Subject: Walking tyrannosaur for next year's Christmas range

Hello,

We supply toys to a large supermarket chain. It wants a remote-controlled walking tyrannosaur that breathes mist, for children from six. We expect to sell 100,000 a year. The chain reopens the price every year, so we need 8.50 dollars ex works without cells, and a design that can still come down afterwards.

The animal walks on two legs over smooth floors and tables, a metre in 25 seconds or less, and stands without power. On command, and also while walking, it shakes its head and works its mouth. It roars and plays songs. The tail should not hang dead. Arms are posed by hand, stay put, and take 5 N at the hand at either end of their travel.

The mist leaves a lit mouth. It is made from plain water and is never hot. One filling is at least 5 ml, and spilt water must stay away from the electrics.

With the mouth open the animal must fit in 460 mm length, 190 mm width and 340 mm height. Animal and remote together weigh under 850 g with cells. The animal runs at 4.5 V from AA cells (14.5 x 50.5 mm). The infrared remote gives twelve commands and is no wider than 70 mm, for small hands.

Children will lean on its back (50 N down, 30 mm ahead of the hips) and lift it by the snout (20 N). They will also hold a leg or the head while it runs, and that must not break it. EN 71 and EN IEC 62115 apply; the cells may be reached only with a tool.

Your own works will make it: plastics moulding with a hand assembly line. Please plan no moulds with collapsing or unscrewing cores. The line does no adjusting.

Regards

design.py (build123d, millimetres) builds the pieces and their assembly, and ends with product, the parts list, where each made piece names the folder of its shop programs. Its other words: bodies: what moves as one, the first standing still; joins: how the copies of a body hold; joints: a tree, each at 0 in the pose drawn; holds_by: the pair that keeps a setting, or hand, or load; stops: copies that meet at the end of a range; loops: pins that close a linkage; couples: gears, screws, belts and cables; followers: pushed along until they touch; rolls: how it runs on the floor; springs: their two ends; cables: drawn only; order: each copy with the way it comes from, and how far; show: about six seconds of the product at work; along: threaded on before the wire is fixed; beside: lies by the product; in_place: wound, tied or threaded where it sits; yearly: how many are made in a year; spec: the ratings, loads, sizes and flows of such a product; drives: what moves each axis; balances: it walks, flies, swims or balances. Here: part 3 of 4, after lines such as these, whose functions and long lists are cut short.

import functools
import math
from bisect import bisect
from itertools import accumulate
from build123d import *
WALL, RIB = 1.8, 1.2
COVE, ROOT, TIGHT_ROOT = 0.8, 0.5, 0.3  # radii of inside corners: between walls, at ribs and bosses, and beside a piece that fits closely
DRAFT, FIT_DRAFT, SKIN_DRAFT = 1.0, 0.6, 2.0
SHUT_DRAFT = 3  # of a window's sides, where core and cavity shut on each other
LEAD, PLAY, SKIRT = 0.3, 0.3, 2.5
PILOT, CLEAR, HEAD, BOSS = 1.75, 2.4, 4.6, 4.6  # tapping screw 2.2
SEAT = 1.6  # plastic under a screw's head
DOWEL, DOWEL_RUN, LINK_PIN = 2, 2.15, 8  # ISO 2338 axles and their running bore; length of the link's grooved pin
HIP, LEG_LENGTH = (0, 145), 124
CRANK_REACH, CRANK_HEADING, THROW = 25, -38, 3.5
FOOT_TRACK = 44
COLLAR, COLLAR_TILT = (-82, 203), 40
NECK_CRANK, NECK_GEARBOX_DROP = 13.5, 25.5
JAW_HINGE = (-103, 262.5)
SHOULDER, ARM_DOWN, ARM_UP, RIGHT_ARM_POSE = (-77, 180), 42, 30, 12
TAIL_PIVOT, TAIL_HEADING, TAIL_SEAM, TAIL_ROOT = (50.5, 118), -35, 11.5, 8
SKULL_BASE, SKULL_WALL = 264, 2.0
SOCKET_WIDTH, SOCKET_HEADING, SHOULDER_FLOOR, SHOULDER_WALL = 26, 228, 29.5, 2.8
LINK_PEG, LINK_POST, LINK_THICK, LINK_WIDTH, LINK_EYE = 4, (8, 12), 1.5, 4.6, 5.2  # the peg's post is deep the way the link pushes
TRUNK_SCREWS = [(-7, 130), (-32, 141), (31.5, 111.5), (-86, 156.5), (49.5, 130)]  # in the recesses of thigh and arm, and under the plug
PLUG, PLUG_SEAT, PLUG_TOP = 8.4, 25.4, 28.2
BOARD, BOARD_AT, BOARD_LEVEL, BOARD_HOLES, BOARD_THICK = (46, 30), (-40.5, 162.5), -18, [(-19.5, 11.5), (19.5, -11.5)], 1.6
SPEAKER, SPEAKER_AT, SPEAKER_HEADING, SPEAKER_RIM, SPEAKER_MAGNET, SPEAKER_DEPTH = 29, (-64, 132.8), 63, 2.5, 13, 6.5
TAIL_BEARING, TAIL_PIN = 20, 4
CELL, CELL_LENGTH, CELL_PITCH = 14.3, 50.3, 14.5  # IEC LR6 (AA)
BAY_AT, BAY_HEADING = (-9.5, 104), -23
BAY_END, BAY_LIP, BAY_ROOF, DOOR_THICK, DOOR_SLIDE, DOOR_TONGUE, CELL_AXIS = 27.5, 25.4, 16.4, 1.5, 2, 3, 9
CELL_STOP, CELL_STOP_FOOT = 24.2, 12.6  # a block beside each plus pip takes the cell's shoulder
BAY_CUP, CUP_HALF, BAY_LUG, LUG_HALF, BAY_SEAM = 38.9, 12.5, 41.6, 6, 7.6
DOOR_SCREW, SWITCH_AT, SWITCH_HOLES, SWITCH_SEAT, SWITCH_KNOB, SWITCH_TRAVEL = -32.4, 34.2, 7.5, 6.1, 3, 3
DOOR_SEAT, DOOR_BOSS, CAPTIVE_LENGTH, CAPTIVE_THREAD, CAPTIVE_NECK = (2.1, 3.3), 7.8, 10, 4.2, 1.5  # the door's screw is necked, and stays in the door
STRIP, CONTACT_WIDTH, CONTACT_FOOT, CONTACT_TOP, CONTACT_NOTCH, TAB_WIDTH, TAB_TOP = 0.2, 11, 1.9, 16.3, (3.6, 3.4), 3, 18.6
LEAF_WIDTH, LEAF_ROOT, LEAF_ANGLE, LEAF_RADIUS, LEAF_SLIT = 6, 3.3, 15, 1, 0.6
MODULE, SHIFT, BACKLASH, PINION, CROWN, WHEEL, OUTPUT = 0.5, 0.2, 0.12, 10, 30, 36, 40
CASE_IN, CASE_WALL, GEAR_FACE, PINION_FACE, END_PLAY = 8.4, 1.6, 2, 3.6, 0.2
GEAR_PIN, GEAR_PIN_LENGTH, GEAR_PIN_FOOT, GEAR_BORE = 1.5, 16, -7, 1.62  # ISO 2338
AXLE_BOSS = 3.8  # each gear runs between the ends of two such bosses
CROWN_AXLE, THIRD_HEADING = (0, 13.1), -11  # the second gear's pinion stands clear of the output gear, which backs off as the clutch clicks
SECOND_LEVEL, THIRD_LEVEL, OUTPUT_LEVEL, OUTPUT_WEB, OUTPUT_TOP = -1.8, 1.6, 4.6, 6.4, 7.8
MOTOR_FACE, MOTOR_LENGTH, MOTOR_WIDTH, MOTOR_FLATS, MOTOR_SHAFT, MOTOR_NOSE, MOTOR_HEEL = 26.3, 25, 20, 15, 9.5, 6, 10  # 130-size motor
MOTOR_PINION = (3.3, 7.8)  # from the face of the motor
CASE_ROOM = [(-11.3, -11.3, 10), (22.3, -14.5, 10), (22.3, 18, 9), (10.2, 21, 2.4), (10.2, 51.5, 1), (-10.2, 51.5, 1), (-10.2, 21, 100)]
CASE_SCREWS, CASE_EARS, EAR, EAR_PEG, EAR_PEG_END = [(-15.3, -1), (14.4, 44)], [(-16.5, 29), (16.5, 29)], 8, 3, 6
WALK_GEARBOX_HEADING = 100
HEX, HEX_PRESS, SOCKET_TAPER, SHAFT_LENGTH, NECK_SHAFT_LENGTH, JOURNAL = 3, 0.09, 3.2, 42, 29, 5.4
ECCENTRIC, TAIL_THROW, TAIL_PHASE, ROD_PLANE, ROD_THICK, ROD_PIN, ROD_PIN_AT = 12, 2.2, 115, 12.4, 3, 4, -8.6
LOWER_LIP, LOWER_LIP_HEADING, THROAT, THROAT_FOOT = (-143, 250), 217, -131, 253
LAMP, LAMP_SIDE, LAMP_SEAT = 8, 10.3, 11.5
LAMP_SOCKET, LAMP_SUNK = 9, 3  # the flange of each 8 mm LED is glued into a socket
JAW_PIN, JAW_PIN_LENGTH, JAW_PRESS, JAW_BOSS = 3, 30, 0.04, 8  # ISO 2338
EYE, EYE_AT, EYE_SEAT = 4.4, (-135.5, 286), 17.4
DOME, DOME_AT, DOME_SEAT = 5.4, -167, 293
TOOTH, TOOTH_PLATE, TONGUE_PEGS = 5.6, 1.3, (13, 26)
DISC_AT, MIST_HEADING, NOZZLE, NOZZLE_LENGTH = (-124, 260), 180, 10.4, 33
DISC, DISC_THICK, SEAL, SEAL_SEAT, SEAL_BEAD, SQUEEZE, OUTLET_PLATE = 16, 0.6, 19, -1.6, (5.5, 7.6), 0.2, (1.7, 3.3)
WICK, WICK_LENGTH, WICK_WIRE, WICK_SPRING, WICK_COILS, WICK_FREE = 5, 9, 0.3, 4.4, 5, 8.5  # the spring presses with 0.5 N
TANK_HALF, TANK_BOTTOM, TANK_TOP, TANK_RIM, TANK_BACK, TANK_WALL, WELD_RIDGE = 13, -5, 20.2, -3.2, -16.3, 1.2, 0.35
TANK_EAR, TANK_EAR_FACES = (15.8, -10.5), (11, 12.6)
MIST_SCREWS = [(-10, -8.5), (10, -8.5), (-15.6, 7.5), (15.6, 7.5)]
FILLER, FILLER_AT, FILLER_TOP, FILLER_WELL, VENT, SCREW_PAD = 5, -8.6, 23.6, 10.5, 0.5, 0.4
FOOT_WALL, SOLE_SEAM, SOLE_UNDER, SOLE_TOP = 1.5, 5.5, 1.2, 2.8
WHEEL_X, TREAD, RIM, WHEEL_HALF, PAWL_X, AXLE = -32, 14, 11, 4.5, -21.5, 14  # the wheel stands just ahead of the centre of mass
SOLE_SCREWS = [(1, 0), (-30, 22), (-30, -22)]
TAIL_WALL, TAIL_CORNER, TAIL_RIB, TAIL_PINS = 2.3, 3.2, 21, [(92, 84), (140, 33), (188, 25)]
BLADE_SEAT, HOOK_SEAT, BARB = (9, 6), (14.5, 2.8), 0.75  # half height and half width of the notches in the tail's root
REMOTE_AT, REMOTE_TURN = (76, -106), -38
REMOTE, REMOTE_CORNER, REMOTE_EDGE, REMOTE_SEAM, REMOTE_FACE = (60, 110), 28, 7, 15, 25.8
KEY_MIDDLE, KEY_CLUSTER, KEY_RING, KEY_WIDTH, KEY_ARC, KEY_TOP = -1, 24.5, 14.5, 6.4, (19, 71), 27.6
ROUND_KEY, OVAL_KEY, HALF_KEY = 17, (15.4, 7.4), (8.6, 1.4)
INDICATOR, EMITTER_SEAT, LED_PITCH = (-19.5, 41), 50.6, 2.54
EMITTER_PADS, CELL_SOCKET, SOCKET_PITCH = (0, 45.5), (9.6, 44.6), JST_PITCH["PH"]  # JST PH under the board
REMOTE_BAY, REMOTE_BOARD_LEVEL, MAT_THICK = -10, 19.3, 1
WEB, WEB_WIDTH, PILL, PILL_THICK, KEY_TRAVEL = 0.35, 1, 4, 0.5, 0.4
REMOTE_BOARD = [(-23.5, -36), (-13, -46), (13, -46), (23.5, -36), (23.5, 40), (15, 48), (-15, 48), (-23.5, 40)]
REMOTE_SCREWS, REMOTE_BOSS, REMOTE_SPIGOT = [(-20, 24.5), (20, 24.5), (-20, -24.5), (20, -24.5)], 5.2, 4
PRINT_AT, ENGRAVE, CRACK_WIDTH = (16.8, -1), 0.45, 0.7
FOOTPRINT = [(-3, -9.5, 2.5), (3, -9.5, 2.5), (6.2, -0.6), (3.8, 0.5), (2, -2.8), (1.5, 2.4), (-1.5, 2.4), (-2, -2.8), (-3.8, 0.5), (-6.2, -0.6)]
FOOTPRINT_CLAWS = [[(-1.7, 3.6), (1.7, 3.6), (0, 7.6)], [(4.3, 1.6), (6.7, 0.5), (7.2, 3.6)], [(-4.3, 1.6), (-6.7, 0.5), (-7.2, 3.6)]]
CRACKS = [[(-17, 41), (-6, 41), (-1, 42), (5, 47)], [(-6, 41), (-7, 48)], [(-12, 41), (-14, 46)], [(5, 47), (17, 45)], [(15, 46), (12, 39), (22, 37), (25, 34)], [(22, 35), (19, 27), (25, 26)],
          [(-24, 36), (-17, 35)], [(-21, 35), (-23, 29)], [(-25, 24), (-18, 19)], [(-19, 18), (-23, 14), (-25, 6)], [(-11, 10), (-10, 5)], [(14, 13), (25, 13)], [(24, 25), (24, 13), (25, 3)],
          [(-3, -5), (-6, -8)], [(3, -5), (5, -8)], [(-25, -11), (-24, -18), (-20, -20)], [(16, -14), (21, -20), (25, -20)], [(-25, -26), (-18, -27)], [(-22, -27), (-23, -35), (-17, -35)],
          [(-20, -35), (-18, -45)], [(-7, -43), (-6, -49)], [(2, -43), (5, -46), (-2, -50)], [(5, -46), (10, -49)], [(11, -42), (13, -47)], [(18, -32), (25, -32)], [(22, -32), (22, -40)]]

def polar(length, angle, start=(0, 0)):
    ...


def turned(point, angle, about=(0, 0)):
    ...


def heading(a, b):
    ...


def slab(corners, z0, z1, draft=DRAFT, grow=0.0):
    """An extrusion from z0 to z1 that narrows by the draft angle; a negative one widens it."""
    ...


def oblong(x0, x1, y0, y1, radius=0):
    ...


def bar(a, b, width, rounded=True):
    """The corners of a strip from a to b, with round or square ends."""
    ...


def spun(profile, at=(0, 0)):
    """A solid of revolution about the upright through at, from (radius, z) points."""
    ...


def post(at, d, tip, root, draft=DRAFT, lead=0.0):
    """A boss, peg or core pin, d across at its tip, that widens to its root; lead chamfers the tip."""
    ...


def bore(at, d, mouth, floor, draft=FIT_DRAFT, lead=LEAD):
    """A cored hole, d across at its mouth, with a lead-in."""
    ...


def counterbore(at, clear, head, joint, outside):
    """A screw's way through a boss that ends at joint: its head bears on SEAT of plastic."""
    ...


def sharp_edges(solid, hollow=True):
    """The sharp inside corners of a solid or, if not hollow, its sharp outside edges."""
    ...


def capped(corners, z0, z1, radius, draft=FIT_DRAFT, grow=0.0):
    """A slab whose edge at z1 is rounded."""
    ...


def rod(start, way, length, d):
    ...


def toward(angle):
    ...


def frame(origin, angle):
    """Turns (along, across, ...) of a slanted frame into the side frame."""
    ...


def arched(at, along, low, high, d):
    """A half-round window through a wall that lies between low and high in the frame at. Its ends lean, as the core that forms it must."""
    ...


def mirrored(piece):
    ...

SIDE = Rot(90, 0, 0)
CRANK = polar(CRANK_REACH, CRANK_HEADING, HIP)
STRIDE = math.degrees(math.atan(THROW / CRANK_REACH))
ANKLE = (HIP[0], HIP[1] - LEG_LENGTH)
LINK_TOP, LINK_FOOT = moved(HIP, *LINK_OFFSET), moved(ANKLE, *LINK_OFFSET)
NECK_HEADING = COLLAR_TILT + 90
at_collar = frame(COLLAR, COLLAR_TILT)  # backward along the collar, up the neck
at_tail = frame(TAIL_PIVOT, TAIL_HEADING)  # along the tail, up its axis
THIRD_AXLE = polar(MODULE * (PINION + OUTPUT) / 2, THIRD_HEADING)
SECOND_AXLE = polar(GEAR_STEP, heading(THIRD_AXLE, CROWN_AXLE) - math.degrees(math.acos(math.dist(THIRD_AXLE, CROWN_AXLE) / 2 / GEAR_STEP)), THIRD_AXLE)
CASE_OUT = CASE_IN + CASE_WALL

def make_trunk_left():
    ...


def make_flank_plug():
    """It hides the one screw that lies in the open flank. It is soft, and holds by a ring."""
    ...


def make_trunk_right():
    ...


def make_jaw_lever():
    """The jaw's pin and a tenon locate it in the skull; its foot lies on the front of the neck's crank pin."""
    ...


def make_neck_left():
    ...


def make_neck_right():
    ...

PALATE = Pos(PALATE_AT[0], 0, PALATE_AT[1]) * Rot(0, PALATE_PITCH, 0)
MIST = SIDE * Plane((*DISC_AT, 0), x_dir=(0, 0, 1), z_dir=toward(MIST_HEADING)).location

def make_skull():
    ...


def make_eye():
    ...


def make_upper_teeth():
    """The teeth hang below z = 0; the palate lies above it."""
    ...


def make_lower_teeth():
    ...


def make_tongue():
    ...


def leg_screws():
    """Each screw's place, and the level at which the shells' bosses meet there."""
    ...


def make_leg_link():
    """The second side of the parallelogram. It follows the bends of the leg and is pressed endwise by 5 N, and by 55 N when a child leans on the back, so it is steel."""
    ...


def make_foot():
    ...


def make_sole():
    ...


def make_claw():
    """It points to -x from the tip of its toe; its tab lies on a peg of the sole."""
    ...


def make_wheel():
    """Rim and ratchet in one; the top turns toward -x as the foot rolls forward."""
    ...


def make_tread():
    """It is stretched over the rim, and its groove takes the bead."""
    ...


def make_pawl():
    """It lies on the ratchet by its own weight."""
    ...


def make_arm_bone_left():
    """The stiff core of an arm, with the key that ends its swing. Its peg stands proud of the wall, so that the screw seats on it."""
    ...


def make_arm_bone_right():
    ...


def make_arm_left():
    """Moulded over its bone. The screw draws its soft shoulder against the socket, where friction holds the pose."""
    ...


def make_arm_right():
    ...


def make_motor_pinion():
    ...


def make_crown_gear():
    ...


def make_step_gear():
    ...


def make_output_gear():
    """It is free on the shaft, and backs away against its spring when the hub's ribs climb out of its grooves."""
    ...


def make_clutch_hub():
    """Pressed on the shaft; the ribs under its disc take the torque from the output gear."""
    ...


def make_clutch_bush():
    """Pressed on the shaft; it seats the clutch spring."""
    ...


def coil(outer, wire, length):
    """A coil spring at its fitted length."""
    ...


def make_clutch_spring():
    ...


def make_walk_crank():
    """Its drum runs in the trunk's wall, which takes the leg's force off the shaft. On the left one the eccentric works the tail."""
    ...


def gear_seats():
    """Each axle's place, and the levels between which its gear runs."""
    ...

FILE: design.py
def case_windows():
    """In the end wall: the seat of the motor's heel, and the slot for its tags."""
    heel = MOTOR_FACE + MOTOR_LENGTH
    return [arched(frame((0, 0), 0), 0, heel - 1, heel + 2.5, MOTOR_HEEL + 0.1) + slab(oblong(-8.5, 8.5, heel - 0.5, heel + 2.2), 1.2, -1, -SHUT_DRAFT)]


def case_half(seats, axle_end, lug):
    """A half of the gear case, open toward -z. seats: how far each axle's boss comes down; its hole narrows to the axle at axle_end. lug: the height of the screws' lugs."""
    side, heel = MOTOR_WIDTH / 2 + 1, MOTOR_FACE + MOTOR_LENGTH
    with BuildPart() as room:
        add(capped(CASE_ROOM, 0, CASE_IN, COVE, grow=0.05))
        add([slab(oblong(-side, side, MOTOR_FACE - 1.4, MOTOR_FACE - 0.1), 0, CASE_IN + 0.5, -FIT_DRAFT),
             *(post(c, AXLE_BOSS, level, CASE_IN + 0.5, FIT_DRAFT) for (c, _, _), level in zip(gear_seats(), seats))], mode=Mode.SUBTRACT)
        fillet(sharp_edges(room.part, False).filter_by(lambda e: (e @ 0.5).Z > 1), ROOT)
    with BuildPart() as part:
        add(capped(CASE_ROOM, 0, CASE_OUT, COVE + CASE_WALL, grow=CASE_WALL))
        for x, y in CASE_EARS:
            span = (math.copysign(side, x), x + math.copysign(EAR / 2, x))
            add(slab(oblong(*span, y - EAR / 2, y + EAR / 2), 0, 2, 0))
            add([slab(oblong(*span, y + way * (EAR / 2 - 1.1), y + way * EAR / 2), 2, EAR_PEG_END, FIT_DRAFT) for way in (1, -1)])
        add([slab(bar(c, (c[0] * 0.8, c[1]), BOSS + 1), 0, lug, FIT_DRAFT) for c in CASE_SCREWS])
        fillet(sharp_edges(part.part), TIGHT_ROOT)
        add([post(c, EAR_PEG - 0.05, EAR_PEG_END, 1, FIT_DRAFT, LEAD) for c in CASE_EARS])
        add(room.part, mode=Mode.SUBTRACT)
        add([slab(oblong(-side, side, y, y + RIB), MOTOR_FLATS / 2 + 0.05, CASE_IN + 0.5, 0) for y in (MOTOR_FACE + 5, heel - 6)])
        for (c, _, _), level in zip(gear_seats(), seats):
            if level < 0:  # the third gear lies wholly in the cover, so the case's boss reaches past the joint to carry it
                add(post(c, AXLE_BOSS, level, 0, FIT_DRAFT))
        add([bore(c, GEAR_PIN + 0.02 + 2 * (axle_end - level) * math.tan(math.radians(FIT_DRAFT)), level, axle_end, lead=0.1) for (c, _, _), level in zip(gear_seats(), seats)], mode=Mode.SUBTRACT)
        add([bore((0, 0), JOURNAL + 0.2, CASE_IN, CASE_OUT + 1, 0), rod((0, MOTOR_FACE - 2, 0), (0, 1, 0), 3, MOTOR_NOSE + 0.1), *case_windows()], mode=Mode.SUBTRACT)
    return part.part


def make_gear_case():
    with BuildPart() as part:
        add(case_half([END_PLAY / 2 - low for _, low, _ in gear_seats()], -GEAR_PIN_FOOT, 7))
        add([bore(c, PILOT, 0, 5.8) for c in CASE_SCREWS], mode=Mode.SUBTRACT)
    return mirrored(part.part)


def make_gear_cover():
    with BuildPart() as part:
        add(case_half([high + END_PLAY / 2 for _, _, high in gear_seats()], GEAR_PIN_FOOT + GEAR_PIN_LENGTH + 0.1, SEAT))
        add(post((0, 0), JOURNAL + 3, OUTPUT_TOP + END_PLAY, CASE_IN + 0.5, 0))
        add([bore((0, 0), JOURNAL + 0.2, OUTPUT_TOP + END_PLAY, CASE_OUT + 1, 0), *(rod((*c, -1), (0, 0, 1), SEAT + 2, CLEAR) for c in CASE_SCREWS)], mode=Mode.SUBTRACT)
    return part.part

# ---------------------------------------------------------------- tail drive
ROD_LENGTH = math.dist(CRANK, at_tail(0, ROD_PIN_AT))


def make_tail_rod():
    """The small eye flares both ways, so that the carrier's pin can swing in it."""
    half, r = ROD_THICK / 2, ROD_PIN / 2 + 0.15
    with BuildPart() as part:
        with BuildSketch():
            Circle(ECCENTRIC / 2 + 2)
            Rectangle(ROD_LENGTH, 4.4, align=(Align.MIN, Align.CENTER))
            with Locations((ROD_LENGTH, 0)):
                Circle(ROD_PIN / 2 + 2)
        extrude(amount=half, both=True)
        add([bore((0, 0), ECCENTRIC + PLAY, half, -half - 1, 0), spun([(0, -half), (r + 0.35, -half), (r, 0), (r + 0.35, half), (0, half)], (ROD_LENGTH, 0))], mode=Mode.SUBTRACT)
    return part.part


def make_tail_carrier():
    """It swings about y. Two blades lie in the notches of the tail's root and rib, and two hooks snap behind the root."""
    shoulder, catch, blade, end = TAIL_BEARING - PLAY, TAIL_ROOT + TAIL_WALL + 0.15, BLADE_SEAT[0] - 1, TAIL_RIB + 3
    hook, half = HOOK_SEAT[0] - 0.15, HOOK_SEAT[1] - PLAY
    outline = ((0, hook - 1.4), (catch + 3.4, hook - 1.4), (catch + 3.4, hook - 0.3), (catch + 0.3, HOOK_SEAT[0] + BARB), (catch, HOOK_SEAT[0] + BARB), (catch, hook), (0, hook))
    with BuildPart() as part:
        add(slab(oblong(0, end - 1, -blade, blade), -1, 1, 0))
        for way in (1, -1):
            for side in (1, -1):
                add(slab(oblong(-1.5, TAIL_ROOT - 0.1, way * blade - 0.8, way * blade + 0.8), 0, side * 9, FIT_DRAFT))
                add(slab(oblong(0, end, way * blade - 0.8, way * blade + 0.8, 0.6), 0, side * (BLADE_SEAT[1] - 0.2), FIT_DRAFT))
        fillet(sharp_edges(part.part).filter_by(Axis.X), COVE)
        add([rod((0, -TAIL_BEARING - 2.6, 0), (0, 1, 0), 2 * TAIL_BEARING + 5.2, TAIL_PIN), slab(oblong(-2.8, 2.8, -shoulder, shoulder), -1.5, 1.5, 0)])
        add([slab([(x, way * y) for x, y in outline], 0, side * half, FIT_DRAFT) for way in (1, -1) for side in (1, -1)])
        add(post((0, ROD_PIN_AT), ROD_PIN + 1, ROD_PLANE - ROD_THICK / 2 - 0.8, 0, FIT_DRAFT) + post((0, ROD_PIN_AT), ROD_PIN - 0.05, ROD_PLANE + 3.4, 5, FIT_DRAFT, LEAD))
    return part.part


# ---------------------------------------------------------------- mist
WICK_SEAT = -DISC_THICK / 2 - WICK_LENGTH


def tank_plan():
    return [(-TANK_HALF, TANK_BOTTOM, 3), (TANK_HALF, TANK_BOTTOM, 3), (TANK_HALF, TANK_TOP, 8), (-TANK_HALF, TANK_TOP, 8)]


def upright(solid):
    """Stands a solid drawn along z on the tank's top, over the filler."""
    return Pos(0, 0, FILLER_AT) * Rot(-90, 0, 0) * solid


def tank_ear_holes(top=TANK_EAR_FACES[1] + 0.5):
    x, z = TANK_EAR
    return [rod((way * x, TANK_EAR_FACES[0] - 0.2, z), (0, 1, 0), top - TANK_EAR_FACES[0] + 0.2, CLEAR) for way in (1, -1)]


def tank_room():
    """The room for the water, less the slotted tube that guides the wick and its spring."""
    floor, mouth, wide = TANK_BACK + TANK_WALL, TANK_RIM - 2.6, WICK / 2 + 1.3
    tube = slab([(-wide, TANK_BOTTOM), (wide, TANK_BOTTOM), (wide, wide, 3.5), (-wide, wide, 3.5)], mouth, floor - 0.5, -FIT_DRAFT)
    with BuildPart() as room:
        add(slab(tank_plan(), TANK_RIM, floor, FIT_DRAFT, -TANK_WALL))
        add(tube, mode=Mode.SUBTRACT)
        fillet(sharp_edges(room.part, False).filter_by(lambda e: (e @ 0.5).Z < mouth - 1), TANK_WALL / 2)
        add([capped(oblong(-1, 1, 0, WICK, 0.9), mouth + 1, floor, TIGHT_ROOT), bore((0, 0), WICK + 0.4, mouth, floor)])
    return room.part


def make_tank():
    """It hangs in the skull by two screws through its ears."""
    x, z = TANK_EAR
    taper = (TANK_RIM - z) * math.tan(math.radians(FIT_DRAFT))
    with BuildPart() as part:
        add(capped(tank_plan(), TANK_RIM, TANK_BACK, 1.5 * TANK_WALL))
        add([slab(oblong(way * (TANK_HALF - 1), way * (x + HEAD / 2), *TANK_EAR_FACES), TANK_RIM, z - 2.8, FIT_DRAFT, taper - 0.02) for way in (1, -1)])
        add(upright(post((0, 0), FILLER + 2 * TANK_WALL, FILLER_TOP, TANK_TOP - 1, FIT_DRAFT)))
        fillet(sharp_edges(part.part), TIGHT_ROOT)
        add([tank_room(), upright(bore((0, 0), FILLER, FILLER_TOP, TANK_TOP - 2, FIT_DRAFT)), *tank_ear_holes()], mode=Mode.SUBTRACT)
    return part.part


def lead_gap(low, high):
    """The way of the disc's leads, straight down."""
    return slab(oblong(-1.8, 1.8, -SEAL, -SEAL_BEAD[0]), low, high, 0)


def make_tank_lid():
    """Welded on the tank by ultrasound. The ridge on its back is drawn as it is moulded; it melts into the tank's rim. Its front holds seal, disc and cushion."""
    ring, top = SEAL / 2 + 0.05, OUTLET_PLATE[0] - 0.4
    with BuildPart() as part:
        add([slab(tank_plan(), TANK_RIM, SEAL_SEAT, 0), post((0, 0), SEAL + 2.6, SEAL_SEAT, TANK_RIM, 0)])
        add([slab(bar(c, (c[0] * 0.7, c[1] * 0.7), BOSS + 0.2), TANK_RIM, SEAL_SEAT, 0) for c in MIST_SCREWS])
        add(slab(tank_plan(), TANK_RIM, TANK_RIM - 1.2, 2, -TANK_WALL - 0.08) - slab(tank_plan(), TANK_RIM + 1, TANK_RIM - 2, 0, -TANK_WALL - 1.3))
        add(slab(tank_plan(), TANK_RIM, TANK_RIM - WELD_RIDGE, 30, 0.25 - TANK_WALL / 2) - slab(tank_plan(), TANK_RIM, TANK_RIM - WELD_RIDGE, -30, -0.25 - TANK_WALL / 2))
        add(spun([(ring, SEAL_SEAT), (ring + 1.05, SEAL_SEAT), (ring + 1, top), (ring + 0.05, top)]) - lead_gap(0, top + 1))
        add([post(c, HEAD - 0.2, TANK_RIM - SCREW_PAD, TANK_RIM + 0.5) for c in MIST_SCREWS])
        add([bore((0, 0), WICK + 0.2, SEAL_SEAT, TANK_RIM - 1.5, 0), *(rod((*c, TANK_RIM - 1), (0, 0, 1), 4, CLEAR) for c in MIST_SCREWS)], mode=Mode.SUBTRACT)
    return part.part


def make_disc_seal():
    """It lies behind the disc and round its rim. Its bead is drawn free, and is squeezed by an eighth."""
    (inner, outer), half = SEAL_BEAD, DISC_THICK / 2
    with BuildPart() as part:
        add(spun([(inner, SEAL_SEAT - SQUEEZE), (outer, SEAL_SEAT - SQUEEZE), (outer + 0.6, SEAL_SEAT + 0.05), (SEAL / 2, SEAL_SEAT + 0.05), (SEAL / 2, half), (DISC / 2, half), (DISC / 2, -half), (inner, -half)]))
    return part.part


def make_disc_cushion():
    """It covers the piezo ring and its solder joints, so that the disc floats in silicone and its live face stays dry. Its bead is drawn free."""
    (inner, outer), half, back, way = SEAL_BEAD, DISC_THICK / 2, OUTLET_PLATE[0], NOZZLE / 2 - 1.75
    with BuildPart() as part:
        add(spun([(way, 0.15 - half), (way + 0.5, 0.15 - half), (way + 0.5, half), (SEAL / 2, half), (SEAL / 2, back - 0.05), (outer + 0.6, back - 0.05), (outer, back + SQUEEZE), (inner, back + SQUEEZE),
                  (inner - 0.6, back), (way, back)]))
        add(lead_gap(0, half + 0.8), mode=Mode.SUBTRACT)
    return part.part


def make_wick_spring():
    return coil(WICK_SPRING, WICK_WIRE, WICK_SEAT - TANK_BACK - TANK_WALL)


def air_grooves():
    """In the outlet's back; they let in the air that the jet draws."""
    left, right = (slab(bar((0, 0), polar(SEAL * 0.7, angle), 2, False), OUTLET_PLATE[0], OUTLET_PLATE[0] + 0.7) for angle in (60, 120))
    return left + right


def make_outlet():
    """It holds the disc between its two soft rings, leads the mist over the tongue and carries the two lamps."""
    back, front = OUTLET_PLATE
    reach, tip, brim = LAMP_SIDE + LAMP / 2 + 1.6, front + NOZZLE_LENGTH, LAMP_SEAT + LAMP_SUNK
    with BuildPart() as part:
        add(slab([(-reach, -5.5, 1), (-10, -10.5, 1), (10, -10.5, 1), (reach, -5.5, 1), (reach, 6, 2), (6, 10.5, 2), (-6, 10.5, 2), (-reach, 6, 2)], back, front, 0))
        for c in MIST_SCREWS:
            add([slab(bar(c, (c[0] * 0.6, c[1] * 0.6), BOSS), back, front, 0), post(c, BOSS - 0.4, SEAL_SEAT, back + 0.5)])
        add(air_grooves(), mode=Mode.SUBTRACT)
        add([post((0, 0), NOZZLE - 0.6, tip, front - 0.5, FIT_DRAFT, 0.2), *(post((way * LAMP_SIDE, 0), LAMP_SOCKET + 1.8, brim, front - 0.5, FIT_DRAFT) for way in (1, -1))])
        add([slab(oblong(-LAMP_SIDE, LAMP_SIDE, -3, 3), front - 0.5, LAMP_SEAT), slab(oblong(-NOZZLE / 2 - 0.6, NOZZLE / 2 + 0.6, -0.8, 0.8), front - 0.5, tip - 0.5, FIT_DRAFT)])  # a rib runs along each side
        add([bore((0, 0), NOZZLE - 2.8, tip, back - 0.5, FIT_DRAFT, 0.1), *(bore(c, PILOT, SEAL_SEAT, front + 1, lead=0.2) for c in MIST_SCREWS)], mode=Mode.SUBTRACT)
        for way in (1, -1):
            add(bore((way * LAMP_SIDE, 0), LAMP_SOCKET, brim, LAMP_SEAT, FIT_DRAFT, 0.1), mode=Mode.SUBTRACT)
            add([bore((way * LAMP_SIDE, 0), LAMP + 0.1, LAMP_SEAT, front, FIT_DRAFT, 0.1), slab(oblong(way * (LAMP_SIDE + 0.8), way * (LAMP_SIDE + 2.9), -1.8, 1.8, 0.6), back - 1, front + 1, 0)], mode=Mode.SUBTRACT)
    return part.part


def make_filler_plug():
    """Its pinhole lets air into the tank as the water leaves, and is too fine for water to run out."""
    r = FILLER / 2
    with BuildPart() as part:
        add(spun([(1.1, -4), (r - 0.3, -4), (r + 0.12, -3), (r + 0.12, 0), (r + 1.9, 0), (r + 1.9, 1.2), (r, 1.6), (r, 6.8), (r + 0.4, 7.6), (r + 0.4, 8.4), (r - 0.2, 9), (VENT / 2, 9), (VENT / 2, 7.6), (0.8, 7.6)]))
    return part.part


# ---------------------------------------------------------------- cell bays: x along the cells, z inward from the door

def cell_rows(count):
    return [CELL_PITCH * (k - (count - 1) / 2) for k in range(count)]


def bay_half(count):
    return cell_rows(count)[-1] + CELL_PITCH / 2 + 0.05


def contact_seats(count):
    """(end, y, cells touched) of each contact. The cells lie head to tail; the single contacts are the two poles."""
    rows = cell_rows(count)
    return [(-1, rows[0], 1), *((1 - 2 * (k % 2), (rows[k] + rows[k + 1]) / 2, 2) for k in range(count - 1)), (1 if count % 2 else -1, rows[-1], 1)]


def tongue_rows(count):
    return [y + CELL_PITCH / 2 for y in cell_rows(count)[:-1]]


def bay_walls(count):
    return oblong(-BAY_END - RIB, BAY_END + RIB, -bay_half(count) - RIB - 0.2, bay_half(count) + RIB + 0.2, 1)


def door_seat(half):
    """The backing at both ends of the door's recess, and the boss for its screw."""
    end = BAY_END + 2 * RIB + 0.1
    return [slab(oblong(-end - DOOR_SLIDE, -BAY_END, -half, half), 1, DOOR_THICK + 1.3, 0), slab(oblong(BAY_END, end, -half, half), 1, DOOR_THICK + 1.3, 0),
            post((DOOR_SCREW, 0), BOSS, DOOR_SEAT[0] + CAPTIVE_LENGTH + 2, DOOR_BOSS + 0.5, FIT_DRAFT), slab(oblong(0.1 - BAY_CUP, -BAY_END, -4.8, 4.8), 1, DOOR_BOSS + RIB, FIT_DRAFT)]


def tongue_wells(count):
    """Behind the end wall, the wells into which the door's tongues reach."""
    return [slab(oblong(BAY_END + RIB - 0.1, BAY_END + RIB + DOOR_SLIDE + 0.4, y - 3.1, y + 3.1), DOOR_THICK, BAY_ROOF + 2, -FIT_DRAFT) for y in tongue_rows(count)]


def tab_slots(count):
    """Through roof and end wall, where the poles' tabs stand free for soldering."""
    return [slab(oblong(way * (BAY_END - 1), way * (BAY_END + RIB + 0.5), y - TAB_WIDTH / 2 - 0.7, y + TAB_WIDTH / 2 + 0.7), CONTACT_TOP - 0.8, BAY_ROOF + 2, -FIT_DRAFT)
            for way, y, cells in contact_seats(count) if cells == 1]


def cell_stops(count):
    """They save the leaves from a knock, and keep a cell that is put in the wrong way round off its contact."""
    plans = [oblong((-1) ** k * CELL_STOP, (-1) ** k * (BAY_END - 1.3), y - 3, y + 3) for k, y in enumerate(cell_rows(count))]
    return [slab(plan, CELL_STOP_FOOT + 1, BAY_ROOF + 0.5, -FIT_DRAFT) + slab(plan, CELL_STOP_FOOT + 1, CELL_STOP_FOOT, 30) for plan in plans]


def bay_room(count):
    """Room for the cells, the contacts' channels, and the door's recess with the windows for its tongues."""
    half, end = bay_half(count), BAY_END + RIB + 0.1
    with BuildPart() as cells:
        add(slab(oblong(-BAY_LIP, BAY_LIP, -half, half), BAY_ROOF, -1, -FIT_DRAFT))
        fillet(cells.edges().filter_by(lambda e: (e @ 0.5).Z > 0), ROOT)
    cuts = [cells.part, slab(oblong(-end - DOOR_SLIDE, end, -half - 0.25, half + 0.25), DOOR_THICK + 0.1, -1, 0),
            capped(oblong(DOOR_SCREW - DOOR_SLIDE - 3.3, -end, -3.45, 3.45, COVE), -1, DOOR_BOSS, TIGHT_ROOT, grow=0.09), bore((DOOR_SCREW, 0), PILOT, DOOR_BOSS, DOOR_SEAT[0] + CAPTIVE_LENGTH + 0.8)]
    cuts += [slab(oblong(BAY_LIP - 1, end - 0.2, y - 3.1, y + 3.1), DOOR_THICK, DOOR_THICK + 1.7, 0) for y in tongue_rows(count)] + tongue_wells(count)
    for way, y, touched in contact_seats(count):
        wide = (CONTACT_WIDTH + CELL_PITCH * (touched - 1)) / 2
        corners = [(BAY_LIP - 1, wide - 1), (BAY_END - 1, wide - 1), (BAY_END - STRIP - 0.03, wide - 0.6), (BAY_END - STRIP - 0.03, wide - 0.03), (BAY_END, wide - 0.03)]
        cuts += [slab([(way * u, y + v) for u, v in corners + [(u, -v) for u, v in corners[::-1]]], BAY_ROOF, 0.5, -FIT_DRAFT, -0.001)]
    return cuts + tab_slots(count)


def cups():
    plans = [oblong(way * (BAY_END + RIB + 0.15), way * (BAY_CUP - 1.3), 1.3 - CUP_HALF, CUP_HALF - 1.3, COVE) for way in (1, -1)]
    return [capped(plan, BAY_SEAM + 1.4, DOOR_THICK, ROOT, grow=0.08) for plan in plans]


def make_battery_box():
    """Its lugs are trapped between the trunk's halves; the rear cup holds the switch."""
    end, side, radius = bay_walls(3)[2]
    half_plan = [(end, -side, radius), (end, -CUP_HALF, ROOT), (BAY_CUP, -CUP_HALF, 0), (BAY_CUP, CUP_HALF, 0), (end, CUP_HALF, ROOT), (end, side, radius)]
    with BuildPart() as part:
        add([capped(bay_walls(3), BAY_SEAM, BAY_ROOF + RIB, COVE), slab(half_plan + [(-x, -y, r) for x, y, r in half_plan], BAY_SEAM, 0, FIT_DRAFT)])
        add([slab(oblong(-x, x, -y, y), BAY_SEAM, BAY_SEAM + 1.4, 0) for x, y in ((BAY_CUP, CUP_HALF), (BAY_LUG, LUG_HALF))])
        fillet(sharp_edges(part.part).filter_by(Axis.Y).filter_by(lambda e: abs((e @ 0.5).X) > BAY_CUP - 1), TIGHT_ROOT)  # under the lugs
        add(cups(), mode=Mode.SUBTRACT)
        add(door_seat(CUP_HALF - 0.5) + [post((SWITCH_AT, way * SWITCH_HOLES), BOSS, SWITCH_SEAT, 1) for way in (1, -1)])
        add(bay_room(3) + [bore((SWITCH_AT, way * SWITCH_HOLES), PILOT, SWITCH_SEAT, 0.9) for way in (1, -1)], mode=Mode.SUBTRACT)
        add(cell_stops(3))
        with Locations((SWITCH_AT, 0, 0)):
            Box(SWITCH_KNOB + 0.6, SWITCH_KNOB + SWITCH_TRAVEL + 1, 4, mode=Mode.SUBTRACT)
    return part.part


def door(count):
    """The screw cuts its way once through the narrow seat. Undone, its thread lies in the boss behind the seat."""
    end, half = BAY_END + RIB - 0.1, bay_half(count)
    with BuildPart() as part:
        add(slab(oblong(-end, end, -half, half, 1), 0, DOOR_THICK, 0))
        add([slab(oblong(DOOR_SCREW, 1 - end, -3, 3), 0, DOOR_THICK, 0), post((DOOR_SCREW, 0), 6.4, DOOR_BOSS, 0, FIT_DRAFT)])
        for y in tongue_rows(count):
            sides = (y - DOOR_TONGUE / 2, y + DOOR_TONGUE / 2)
            add([slab(oblong(end - 1.4, end, *sides), 1, 2, 0), slab(oblong(end - 1.4, end + DOOR_SLIDE, *sides), DOOR_THICK + 0.1, DOOR_THICK + 1.5, 0)])
        add([post((DOOR_SCREW, 0), HEAD, DOOR_SEAT[0], -1, FIT_DRAFT), bore((DOOR_SCREW, 0), PILOT, DOOR_SEAT[0], DOOR_SEAT[1] + 0.5, 0, 0.15),
             post((DOOR_SCREW, 0), CLEAR + 0.6, DOOR_SEAT[1], DOOR_BOSS + 1, FIT_DRAFT)], mode=Mode.SUBTRACT)
        add([slab(oblong(x, x + 1.2, -6, 6, 0.5), -1, 0.4, 0) for x in (12, 15, 18)], mode=Mode.SUBTRACT)  # thumb grip
    return part.part


def make_battery_door():
    return door(3)


def make_remote_door():
    return door(2)


LEAF_LENGTH = (BAY_END - CELL_LENGTH / 2 - STRIP - LEAF_RADIUS * (1 - math.cos(math.radians(LEAF_ANGLE)))) / math.sin(math.radians(LEAF_ANGLE))
LEAF_TIP = LEAF_ROOT + math.radians(LEAF_ANGLE) * (LEAF_RADIUS + STRIP / 2) + LEAF_LENGTH  # in the flat


def contact(cells):
    """A strip on the bay's end wall, with a lanced leaf that presses on each cell."""
    wide, middle, slit = (CONTACT_WIDTH + CELL_PITCH * (cells - 1)) / 2, (LEAF_ROOT, STRIP + LEAF_RADIUS), LEAF_WIDTH / 2 + LEAF_SLIT
    inner, outer = (polar(r, LEAF_ANGLE - 90, middle) for r in (LEAF_RADIUS, LEAF_RADIUS + STRIP))
    with BuildPart() as part:
        with BuildSketch():
            Polygon(*(c[:2] for c in oblong(-wide, wide, CONTACT_FOOT, CONTACT_TOP)), align=None)
            with Locations((wide, CONTACT_TOP - 3), (-wide, CONTACT_TOP - 3)):
                Rectangle(0.5, 1.2)  # barbs that bite into the channel
            if cells == 1:
                Polygon(*(c[:2] for c in oblong(-TAB_WIDTH / 2, TAB_WIDTH / 2, CONTACT_TOP, TAB_TOP)), align=None)
            else:  # room for the door's tongue
                Polygon(*(c[:2] for c in oblong(-CONTACT_NOTCH[0] / 2, CONTACT_NOTCH[0] / 2, 0, CONTACT_NOTCH[1])), align=None, mode=Mode.SUBTRACT)
            for x in cell_rows(cells):
                Polygon(*(c[:2] for c in oblong(x - slit, x + slit, LEAF_ROOT, LEAF_TIP + LEAF_SLIT)), align=None, mode=Mode.SUBTRACT)
        extrude(amount=STRIP)
        with BuildSketch(*(Plane.YZ.offset(x - LEAF_WIDTH / 2) for x in cell_rows(cells))):
            with BuildLine():
                RadiusArc((LEAF_ROOT, 0), outer, -LEAF_RADIUS - STRIP)
                Polyline(outer, polar(LEAF_LENGTH, LEAF_ANGLE, outer), polar(LEAF_LENGTH, LEAF_ANGLE, inner), inner)
                RadiusArc(inner, (LEAF_ROOT, STRIP), LEAF_RADIUS)
                Line((LEAF_ROOT, STRIP), (LEAF_ROOT, 0))
            make_face()
        extrude(amount=LEAF_WIDTH, dir=(1, 0, 0))
    return part.part


def make_pole_contact():
    return contact(1)


def make_bridge_contact():
    return contact(2)


def make_main_board():
    with BuildPart() as part:
        with BuildSketch():
            Rectangle(*BOARD)
            with Locations(*BOARD_HOLES):
                Circle(CLEAR / 2, mode=Mode.SUBTRACT)
        extrude(amount=BOARD_THICK)
    return part.part


# ---------------------------------------------------------------- remote: it lies on its back, the emitter toward +y
REMOTE_CELLS = Pos(0, REMOTE_BAY) * Rot(0, 0, -90)
MAT_LEVEL = REMOTE_BOARD_LEVEL + BOARD_THICK
LED_LEADS = [polar(way * LED_PITCH / 2, angle, at) for at, angle in ((INDICATOR, 45), (EMITTER_PADS, 0)) for way in (1, -1)]


def key_places():
    """Each key's middle, where its contact lies: eight arcs, two halves, the oval and the round key."""
    top, low = (0, KEY_MIDDLE + KEY_CLUSTER), (0, KEY_MIDDLE - KEY_CLUSTER)
    return [*(polar(KEY_RING, 45 + 90 * k, c) for c in (top, low) for k in range(4)), *((0, top[1] + way * sum(HALF_KEY) / 2) for way in (1, -1)), (0, KEY_MIDDLE), low]


def key_faces(z, grow=0.0):
    top, low = (0, KEY_MIDDLE + KEY_CLUSTER), (0, KEY_MIDDLE - KEY_CLUSTER)
    with BuildSketch() as halves:
        with Locations(top):
            Circle(HALF_KEY[0] + grow)
            Rectangle(30, 2 * (HALF_KEY[1] - grow), mode=Mode.SUBTRACT)
        fillet(halves.vertices(), 0.8 + grow)
    with BuildSketch(Plane.XY.offset(z)) as keys:
        add(halves.sketch)
        for centre in (top, low):
            for k in range(4):
                SlotArc(CenterArc(centre, KEY_RING, KEY_ARC[0] + 90 * k, KEY_ARC[1] - KEY_ARC[0], mode=Mode.PRIVATE), KEY_WIDTH + 2 * grow)
        with Locations((0, KEY_MIDDLE)):
            Ellipse(OVAL_KEY[0] / 2 + grow, OVAL_KEY[1] / 2 + grow)
        with Locations(low):
            Circle(ROUND_KEY / 2 + grow)
    return keys.sketch


def remote_body(level, wall=0.0):
    """A half of the case, from the seam to its face at level; with wall, the room in it."""
    with BuildPart() as part:
        add(slab(oblong(-REMOTE[0] / 2, REMOTE[0] / 2, -REMOTE[1] / 2, REMOTE[1] / 2, REMOTE_CORNER), REMOTE_SEAM, level - math.copysign(wall, level - REMOTE_SEAM), DRAFT, -wall))
        fillet(part.faces().sort_by(Axis.Z)[-1 if level > REMOTE_SEAM else 0].edges(), REMOTE_EDGE - wall)
    return part.part


def emitter_ribs(level):
    """Two ribs, between which the emitter's flange is trapped."""
    return [slab(oblong(-4.2, 4.2, y0, y1), REMOTE_SEAM, level, -FIT_DRAFT) for y0, y1 in ((EMITTER_SEAT - 1.3, EMITTER_SEAT - 0.15), (EMITTER_SEAT + 1.15, REMOTE[1] / 2))]


def emitter_seat():
    return [rod((0, EMITTER_SEAT + 0.5, REMOTE_SEAM), (0, 1, 0), 8, 5.1), rod((0, EMITTER_SEAT - 2, REMOTE_SEAM), (0, 1, 0), 2.5, 3.6)]


def indicator_hole():
    return rod((*INDICATOR, MAT_LEVEL), (0, 0, 1), 8, 3.2)


def make_remote_front():
    marks = [slab(bar(a, b, CRACK_WIDTH, False), REMOTE_FACE - 3, REMOTE_FACE + 1, 0) for crack in CRACKS for a, b in zip(crack, crack[1:])]
    marks += [Pos(way * PRINT_AT[0], PRINT_AT[1]) * slab(corners, REMOTE_FACE - 3, REMOTE_FACE + 1, 0) for way in (1, -1) for corners in (FOOTPRINT, *FOOTPRINT_CLAWS)]
    with BuildPart() as room:
        add(remote_body(REMOTE_FACE, WALL))
        add([post(c, REMOTE_BOSS, MAT_LEVEL, REMOTE_FACE) + post(c, REMOTE_SPIGOT, REMOTE_BOARD_LEVEL + 0.1, MAT_LEVEL + 1, FIT_DRAFT) for c in REMOTE_SCREWS] + emitter_ribs(REMOTE_FACE), mode=Mode.SUBTRACT)
        add([slab(bar((x, y), (x, -y), RIB, False), MAT_LEVEL + MAT_THICK, REMOTE_FACE, -DRAFT) for x, y in REMOTE_SCREWS[:2]], mode=Mode.SUBTRACT)
    with BuildPart() as part:
        add(remote_body(REMOTE_FACE))
        add(marks, mode=Mode.SUBTRACT)
        add(remote_body(REMOTE_FACE, ENGRAVE))
        add([room.part, *emitter_seat(), indicator_hole(), *(bore(c, PILOT, REMOTE_BOARD_LEVEL + 0.1, REMOTE_FACE - 1, lead=0.15) for c in REMOTE_SCREWS)], mode=Mode.SUBTRACT)
        extrude(key_faces(MAT_LEVEL, PLAY), 8, mode=Mode.SUBTRACT)
    return part.part


def make_remote_back():
    inside = REMOTE[0] / 2 - WALL - 0.1
    with BuildPart() as room:
        add(remote_body(0, WALL))
        add(emitter_ribs(0), mode=Mode.SUBTRACT)
        add([slab(oblong(way * (inside - 2.4), way * (inside + 1), y - 0.6, y + 0.6), REMOTE_SEAM, 0, -FIT_DRAFT) for way in (1, -1) for y in (-12, 12)], mode=Mode.SUBTRACT)
    with BuildPart() as part:
        add(remote_body(0))
        add(room.part, mode=Mode.SUBTRACT)
        add([slab(oblong(way * (inside - 2.4), way * inside, y - 0.6, y + 0.6), REMOTE_SEAM, REMOTE_SEAM + 2, 3) for way in (1, -1) for y in (-12, 12)])  # they locate the front
        add([REMOTE_CELLS * s for s in (slab(bay_walls(2), 1, BAY_ROOF + RIB, FIT_DRAFT, 0.05), *door_seat(bay_half(2) + RIB + 0.1))])
        add([post(c, HEAD + 2 * RIB, REMOTE_BOARD_LEVEL, 1, FIT_DRAFT) for c in REMOTE_SCREWS])
        add([slab(bar((x, y), (x * 0.75, y), 5.6, False), 1, BAY_ROOF + RIB, FIT_DRAFT) for x, y in REMOTE_SCREWS if y < 0])
        add([post((0, y), 3, REMOTE_BOARD_LEVEL, BAY_ROOF + 0.5) for y in (KEY_MIDDLE - KEY_CLUSTER, KEY_MIDDLE + 12)])  # under the keys
        add([REMOTE_CELLS * s for s in bay_room(2)] + emitter_seat() + [counterbore(c, CLEAR, HEAD, REMOTE_BOARD_LEVEL, -1) for c in REMOTE_SCREWS], mode=Mode.SUBTRACT)
        add([REMOTE_CELLS * s for s in cell_stops(2)])
    return part.part


def make_key_mat():
    """Each key stands on a thin web, and has a pocket for the carbon pill over its contact."""
    with BuildPart() as part:
        with BuildSketch():
            with Locations((0, KEY_MIDDLE)):
                RectangleRounded(43, 89, 19)
            with Locations(*REMOTE_SCREWS):
                Circle(REMOTE_BOSS / 2 + 0.2, mode=Mode.SUBTRACT)
        extrude(amount=MAT_THICK)
        extrude(key_faces(MAT_THICK), KEY_TOP - MAT_LEVEL - MAT_THICK)
        fillet(part.edges().group_by(Axis.Z)[-1], 0.7)
        extrude(key_faces(0, WEB_WIDTH), MAT_THICK - WEB, mode=Mode.SUBTRACT)
        with Locations(*key_places()):
            Cylinder(PILL / 2 + 0.02, 2 * (KEY_TRAVEL + PILL_THICK), mode=Mode.SUBTRACT)
    return part.part


def make_remote_board():
    with BuildPart() as part:
        with BuildSketch():
            Polygon(*REMOTE_BOARD, align=None)
            with Locations(*REMOTE_SCREWS):
                Circle(REMOTE_SPIGOT / 2 + 0.1, mode=Mode.SUBTRACT)
            with Locations(*LED_LEADS):
                Circle(0.45, mode=Mode.SUBTRACT)
        extrude(amount=BOARD_THICK)
    return part.part


# ---------------------------------------------------------------- bought parts

def turned_part(profile):
    with BuildPart() as part:
        with BuildSketch(Plane.XZ):
            Polygon(*profile, align=None)
        revolve(axis=Axis.Z)
    return part.part


def make_screw(d, length, head, height):
    """Pan-head tapping screw."""
    return turned_part([(0, -length), (0.1 * d, -length), (d / 2, 0.8 * d - length), (d / 2, 0), (head / 2, 0), (head / 2, 0.58 * height), (head / 3, height), (0, height)])


def make_pivot_screw():
    """Tapping screw 2.6 x 8 with a washer head."""
    return turned_part([(0, -8), (0.26, -8), (1.3, -5.9), (1.3, 0), (4.5, 0), (4.5, 0.6), (2.4, 0.6), (1.7, 2.2), (0, 2.2)])


def make_door_screw():
    """Captive tapping screw 2.2 x 10, with a necked shank and a blunt end."""
    neck, start = CAPTIVE_NECK / 2, CAPTIVE_THREAD - CAPTIVE_LENGTH
    return turned_part([(0, -CAPTIVE_LENGTH), (neck, -CAPTIVE_LENGTH), (1.1, 0.6 - CAPTIVE_LENGTH), (1.1, start), (neck, start), (neck, 0), (2.1, 0), (2.1, 1.1), (1.4, 1.8), (0, 1.8)])


def make_dowel(d, length):
    return turned_part([(0, 0), (0.4 * d, 0), (d / 2, 0.1 * d), (d / 2, length - 0.1 * d), (0.4 * d, length), (0, length)])


def make_key_pill():
    return turned_part([(0, 0), (PILL / 2, 0), (PILL / 2, PILL_THICK), (0, PILL_THICK)])


def make_cell():
    r, shoulder = CELL / 2, CELL_LENGTH - 1.2
    return turned_part([(0, 0), (r - 0.4, 0), (r, 0.5), (r, shoulder - 0.5), (r - 0.4, shoulder), (2.55, shoulder), (2.55, CELL_LENGTH), (0, CELL_LENGTH)])


def make_led(d, height):
    with BuildPart() as part:
        Cylinder(d / 2 + 0.4, 1, align=(Align.CENTER, Align.CENTER, Align.MIN))
        Cylinder(d / 2, height - d / 2, align=(Align.CENTER, Align.CENTER, Align.MIN))
        with Locations((0, 0, height - d / 2)):
            Sphere(d / 2)
        with Locations((LED_PITCH / 2, 0, -2), (-LED_PITCH / 2, 0, -2)):
            Box(0.5, 0.5, 4)
    return part.part


def make_emitter():
    """Its leads are bent into the board."""
    back, up = EMITTER_SEAT - EMITTER_PADS[1], MAT_LEVEL + 0.6 - REMOTE_SEAM
    with BuildPart() as part:
        add(make_led(5, 8.6))
        for x in (LED_PITCH / 2, -LED_PITCH / 2):
            add([slab(oblong(x - 0.25, x + 0.25, -0.25, 0.25), -back, -3, 0), slab(oblong(x - 0.25, x + 0.25, -up, 0.25), -back - 0.25, 0.25 - back, 0)])
    return part.part


def make_motor():
    with BuildPart() as part:
        with BuildSketch():
            Circle(MOTOR_WIDTH / 2)
            Rectangle(MOTOR_WIDTH + 1, MOTOR_FLATS, mode=Mode.INTERSECT)
        extrude(amount=-MOTOR_LENGTH)
        add([rod((0, 0, 0), (0, 0, 1), 1.6, MOTOR_NOSE), rod((0, 0, -MOTOR_LENGTH), (0, 0, -1), 2, MOTOR_HEEL)])
        with Locations((7, 0, -MOTOR_LENGTH - 1.5), (-7, 0, -MOTOR_LENGTH - 1.5)):
            Box(1.8, 0.4, 3)
        add(rod((0, 0, -MOTOR_LENGTH - 0.1), (0, 0, 1), 30, DOWEL + 0.06), mode=Mode.SUBTRACT)
    return part.part


def make_motor_shaft():
    """Its end is knurled for the pinion."""
    return turned_part([(0, -MOTOR_LENGTH), (DOWEL / 2, -MOTOR_LENGTH), (DOWEL / 2, MOTOR_SHAFT), (0, MOTOR_SHAFT)])


def make_speaker():
    r = SPEAKER / 2
    return turned_part([(0, 1.6), (r - 1.5, 0.5), (r - 1.5, 0), (r, 0), (r, SPEAKER_RIM), (10.5, SPEAKER_RIM), (7.5, 4.5), (SPEAKER_MAGNET / 2, 4.5), (SPEAKER_MAGNET / 2, SPEAKER_DEPTH), (0, SPEAKER_DEPTH)])


def make_switch():
    """Slide switch with the SS-12F15 mounting; its plate lies on z = 0."""
    with BuildPart() as part:
        Box(5.5, 19.5, 0.5, align=(Align.CENTER, Align.CENTER, Align.MIN))
        Box(5.5, 10.4, 5.5, align=(Align.CENTER, Align.CENTER, Align.MIN))
        with Locations((0, -3, 6.5), (0, 0, 6.5), (0, 3, 6.5)):
            Box(1.4, 0.4, 2)
        with Locations((0, SWITCH_HOLES), (0, -SWITCH_HOLES)):
            Hole(CLEAR / 2)
        add([slab(oblong(-1.55, 1.55, -(SWITCH_KNOB + SWITCH_TRAVEL) / 2, (SWITCH_KNOB + SWITCH_TRAVEL) / 2), -1, 1, 0), slab(oblong(-2.05, 2.05, -4.5, 4.5), 0.5, 3.1, 0)], mode=Mode.SUBTRACT)
    return part.part


def make_switch_knob():
    with BuildPart() as part:
        add([slab(oblong(-SWITCH_KNOB / 2, SWITCH_KNOB / 2, -SWITCH_KNOB / 2, SWITCH_KNOB / 2), -8, 1, 0), slab(oblong(-2, 2, -2.9, 2.9), 0.55, 3.05, 0)])
    return part.part


def make_receiver():
    with BuildPart() as part:
        add([rod((0, 0, -3), (0, 0, 1), 3, DOME + 1.6), rod((0, 0, 0), (0, 0, 1), 7 - DOME / 2, DOME)])
        with Locations((0, 0, 7 - DOME / 2)):
            Sphere(DOME / 2)
        with Locations((0, -2, -4.5), (0, 0, -4.5), (0, 2, -4.5)):
            Box(0.5, 0.5, 3)
    return part.part


def make_mist_disc():
    half = DISC_THICK / 2
    return turned_part([(0, -half), (DISC / 2, -half), (DISC / 2, half), (4, half), (4, 0.1 - half), (0, 0.1 - half)])


def make_wick():
    return turned_part([(0, 0), (WICK / 2, 0), (WICK / 2, WICK_LENGTH), (0, WICK_LENGTH)])


# ---------------------------------------------------------------- where the pieces stand
LEFT, RIGHT, UP, DOWN = [0, -1, 0], [0, 1, 0], [0, 0, 1], [0, 0, -1]
FLIP = Rot(180, 0, 0)


def standing(at, x, z):
    """A frame on the mid plane; x and z are headings in the side frame, or None for the one that points left."""
    x_dir, z_dir = (Vector(0, 0, 1) if angle is None else toward(angle) for angle in (x, z))
    return SIDE * Plane((*at, 0), x_dir=x_dir, z_dir=z_dir).location


def swung(at, angle):
    return SIDE * Pos(*at) * Rot(0, 0, angle) * Pos(-at[0], -at[1])


def meshing(phase, count, other, way):
    """The angle at which a gear of other teeth, lying in direction way, meshes with one that stands at phase."""
    return way + 180 + ((way - phase) * count / 360 - 0.5) * 360 / other

def gear_train(box, crank):
    """Where the turning pieces of a gearbox stand when its crank is at that angle."""
    third = meshing(crank, OUTPUT, PINION, THIRD_HEADING)
    second = meshing(third, WHEEL, PINION, heading(THIRD_AXLE, SECOND_AXLE))
    crown = meshing(second, WHEEL, PINION, heading(SECOND_AXLE, CROWN_AXLE))
    motor = box * Pos(0, MOTOR_FACE) * SIDE
    return {"case": box, "output": box * Rot(0, 0, crank), "third": box * Pos(*THIRD_AXLE, THIRD_LEVEL) * Rot(0, 0, third), "second": box * Pos(*SECOND_AXLE, SECOND_LEVEL) * Rot(0, 0, second),
            "crown": box * Pos(*CROWN_AXLE) * Rot(0, 0, crown), "motor": motor, "pinion": motor * Pos(0, 0, MOTOR_PINION[0]) * Rot(0, 0, meshing(crown, CROWN, PINION, 90))}


WALK = gear_train(standing(CRANK, WALK_GEARBOX_HEADING - 90, None), CRANK_HEADING + 180 - WALK_GEARBOX_HEADING)
SHAKE = gear_train(standing(at_collar(-NECK_CRANK, -NECK_GEARBOX_DROP), None, NECK_HEADING), 90)
TRAINS = {"walk": WALK, "shake": SHAKE}
CRANKS = [WALK["output"], WALK["output"] * Rot(0, 180, 0), SHAKE["output"]]
ROD_EYE = polar(TAIL_THROW, CRANK_HEADING + 90 + TAIL_PHASE, CRANK)
ROD_START = turned((ROD_EYE[0] - TAIL_PIVOT[0], ROD_EYE[1] - TAIL_PIVOT[1]), -TAIL_HEADING)
ROD_PUSH = ROD_START[0] + math.sqrt(ROD_LENGTH ** 2 - (ROD_START[1] - ROD_PIN_AT) ** 2)
TAIL_POSE = math.degrees(math.asin(ROD_PUSH / ROD_PLANE))
ROD = standing(ROD_EYE, heading(ROD_EYE, at_tail(ROD_PUSH, ROD_PIN_AT)), None) * Pos(0, 0, ROD_PLANE)
CARRIER = standing(TAIL_PIVOT, TAIL_HEADING, None) * Rot(0, TAIL_POSE, 0)
LEGS = {"left": 1, "right": -1}
ARMS = [SIDE * Pos(*SHOULDER, SHOULDER_FLOOR), SIDE * Pos(*SHOULDER, -SHOULDER_FLOOR) * Rot(0, 0, RIGHT_ARM_POSE)]
THIGHS = [swung(HIP, way * STRIDE) for way in LEGS.values()]
TAIL_PLACE = CARRIER * Rot(0, 0, -TAIL_HEADING) * Pos(-TAIL_PIVOT[0], -TAIL_PIVOT[1])
LINKS = [swung(LINK_TOP, way * STRIDE) * Pos(0, 0, way * FOOT_TRACK - LINK_THICK / 2) for way in LEGS.values()]
FEET = [Pos(turned(ANKLE, way * STRIDE, HIP)[0], -way * FOOT_TRACK) for way in LEGS.values()]
WHEELS, PAWLS = ([foot * Pos(x, 0, TREAD / 2) * SIDE for foot in FEET] for x in (WHEEL_X, PAWL_X))
LIP = standing(LOWER_LIP, LOWER_LIP_HEADING, LOWER_LIP_HEADING - 90)
FILLER_MOUTH = MIST * Pos(0, FILLER_TOP, FILLER_AT) * Rot(-90, 0, 0)
BELLY = standing(BAY_AT, BAY_HEADING, BAY_HEADING + 90)
SWITCH = BELLY * Pos(SWITCH_AT, 0, SWITCH_SEAT)
MAIN_BOARD = standing(BOARD_AT, COLLAR_TILT, None) * Pos(0, 0, BOARD_LEVEL)
LOUDSPEAKER = standing(SPEAKER_AT, None, SPEAKER_HEADING)
HANDSET = Pos(*REMOTE_AT) * Rot(0, 0, REMOTE_TURN)
BAYS = [(BELLY, 3), (HANDSET * REMOTE_CELLS, 2)]
CELLS = [bay * Pos(0, y, CELL_AXIS) * Rot(0, 90 - 180 * (k % 2), 0) * Pos(0, 0, -CELL_LENGTH / 2) for bay, count in BAYS for k, y in enumerate(cell_rows(count))]
POLES, BRIDGES = ([bay * Pos(way * BAY_END, y) * Rot(0, 0, -90 * way) * SIDE for bay, count in BAYS for way, y, cells in contact_seats(count) if cells == kind] for kind in (1, 2))
SMALL_SCREWS = {  # tapping screws 2.2 x 6.5, by what they fasten
    **{name: [train["case"] * Pos(*c, SEAT) for c in CASE_SCREWS] for name, train in TRAINS.items()},
    **{f"{side} leg": [thigh * Pos(*c, way * (level - SEAT)) * Rot(90 + 90 * way, 0, 0) for c, level in leg_screws()] for (side, way), thigh in zip(LEGS.items(), THIGHS)},
    **{f"{side} foot": [foot * Pos(*c, SOLE_TOP + 2 - SEAT) * FLIP for c in SOLE_SCREWS] for side, foot in zip(LEGS, FEET)},
    "mist": [MIST * Pos(*c, TANK_RIM - SCREW_PAD) * FLIP for c in MIST_SCREWS],
    "tank": [MIST * Pos(way * TANK_EAR[0], TANK_EAR_FACES[0], TANK_EAR[1]) * SIDE for way in (1, -1)],
    "board": [MAIN_BOARD * Pos(*c, BOARD_THICK) for c in BOARD_HOLES],
    "remote": [HANDSET * Pos(*c, REMOTE_BOARD_LEVEL - SEAT) * FLIP for c in REMOTE_SCREWS]}


if __name__ == "__main__":
    gear_case, gear_cover, motor, motor_shaft, motor_pinion = make_gear_case(), make_gear_cover(), make_motor(), make_motor_shaft(), make_motor_pinion()
    crown_gear, step_gear, output_gear, walk_crank = make_crown_gear(), make_step_gear(), make_output_gear(), make_walk_crank()
    clutch_hub, clutch_bush, clutch_spring, door_screw = make_clutch_hub(), make_clutch_bush(), make_clutch_spring(), make_door_screw()
    leg_link, foot, sole, claw, wheel, tread, pawl, eye = make_leg_link(), make_foot(), make_sole(), make_claw(), make_wheel(), make_tread(), make_pawl(), make_eye()
    gear_axle, foot_axle, link_pin = make_dowel(GEAR_PIN, GEAR_PIN_LENGTH), make_dowel(DOWEL, AXLE), make_dowel(DOWEL, LINK_PIN)
    screw, trunk_screw, switch_screw, pivot_screw = make_screw(2.2, 6.5, 4.2, 1.83), make_screw(2.6, 8, 4.9, 2.16), make_screw(2.2, 5, 4.2, 1.83), make_pivot_screw()
    cell, pole_contact, bridge_contact, lamp, key_pill = make_cell(), make_pole_contact(), make_bridge_contact(), make_led(LAMP, 11), make_key_pill()
    assembly = Compound(children=[
        SIDE * make_trunk_right(),  # Trunk right-1
        SIDE * make_trunk_left(),  # Trunk left-1
        SIDE * Pos(*TRUNK_SCREWS[-1], PLUG_SEAT) * make_flank_plug(),  # Flank plug-1
        SIDE * make_neck_right(),  # Neck right-1
        SIDE * make_neck_left(),  # Neck left-1
        SIDE * make_jaw_lever(),  # Jaw lever-1
        SIDE * Pos(*JAW_HINGE, -JAW_PIN_LENGTH / 2) * make_dowel(JAW_PIN, JAW_PIN_LENGTH),  # Jaw pin-1
        Pos(0, 0, SKULL_BASE) * make_skull(),  # Skull-1
        *[Pos(EYE_AT[0], -way * EYE_SEAT, EYE_AT[1]) * Rot(90 * way, 0, 0) * eye for way in (1, -1)],  # Eye
        PALATE * make_upper_teeth(),  # Upper teeth-1
        LIP * make_lower_teeth(),  # Lower teeth-1
        LIP * Pos(0, 0, TOOTH_PLATE) * make_tongue(),  # Tongue-1
        Pos(DOME_AT, 0, DOME_SEAT) * make_receiver(),  # Receiver-1
        MIST * make_tank(),  # Tank-1
        MIST * make_tank_lid(),  # Tank lid-1
        MIST * Pos(0, 0, TANK_BACK + TANK_WALL) * make_wick_spring(),  # Wick spring-1
        MIST * Pos(0, 0, WICK_SEAT) * make_wick(),  # Wick-1
        MIST * make_disc_seal(),  # Disc seal-1
        MIST * make_mist_disc(),  # Mist disc-1
        MIST * make_disc_cushion(),  # Disc cushion-1
        MIST * make_outlet(),  # Outlet-1
        *[MIST * Pos(way * LAMP_SIDE, 0, LAMP_SEAT) * lamp for way in (1, -1)],  # Lamp
        FILLER_MOUTH * make_filler_plug(),  # Filler plug-1
        ARMS[0] * make_arm_bone_left(),  # Arm bone left-1
        ARMS[0] * make_arm_left(),  # Arm left-1
        ARMS[1] * make_arm_bone_right(),  # Arm bone right-1
        ARMS[1] * make_arm_right(),  # Arm right-1
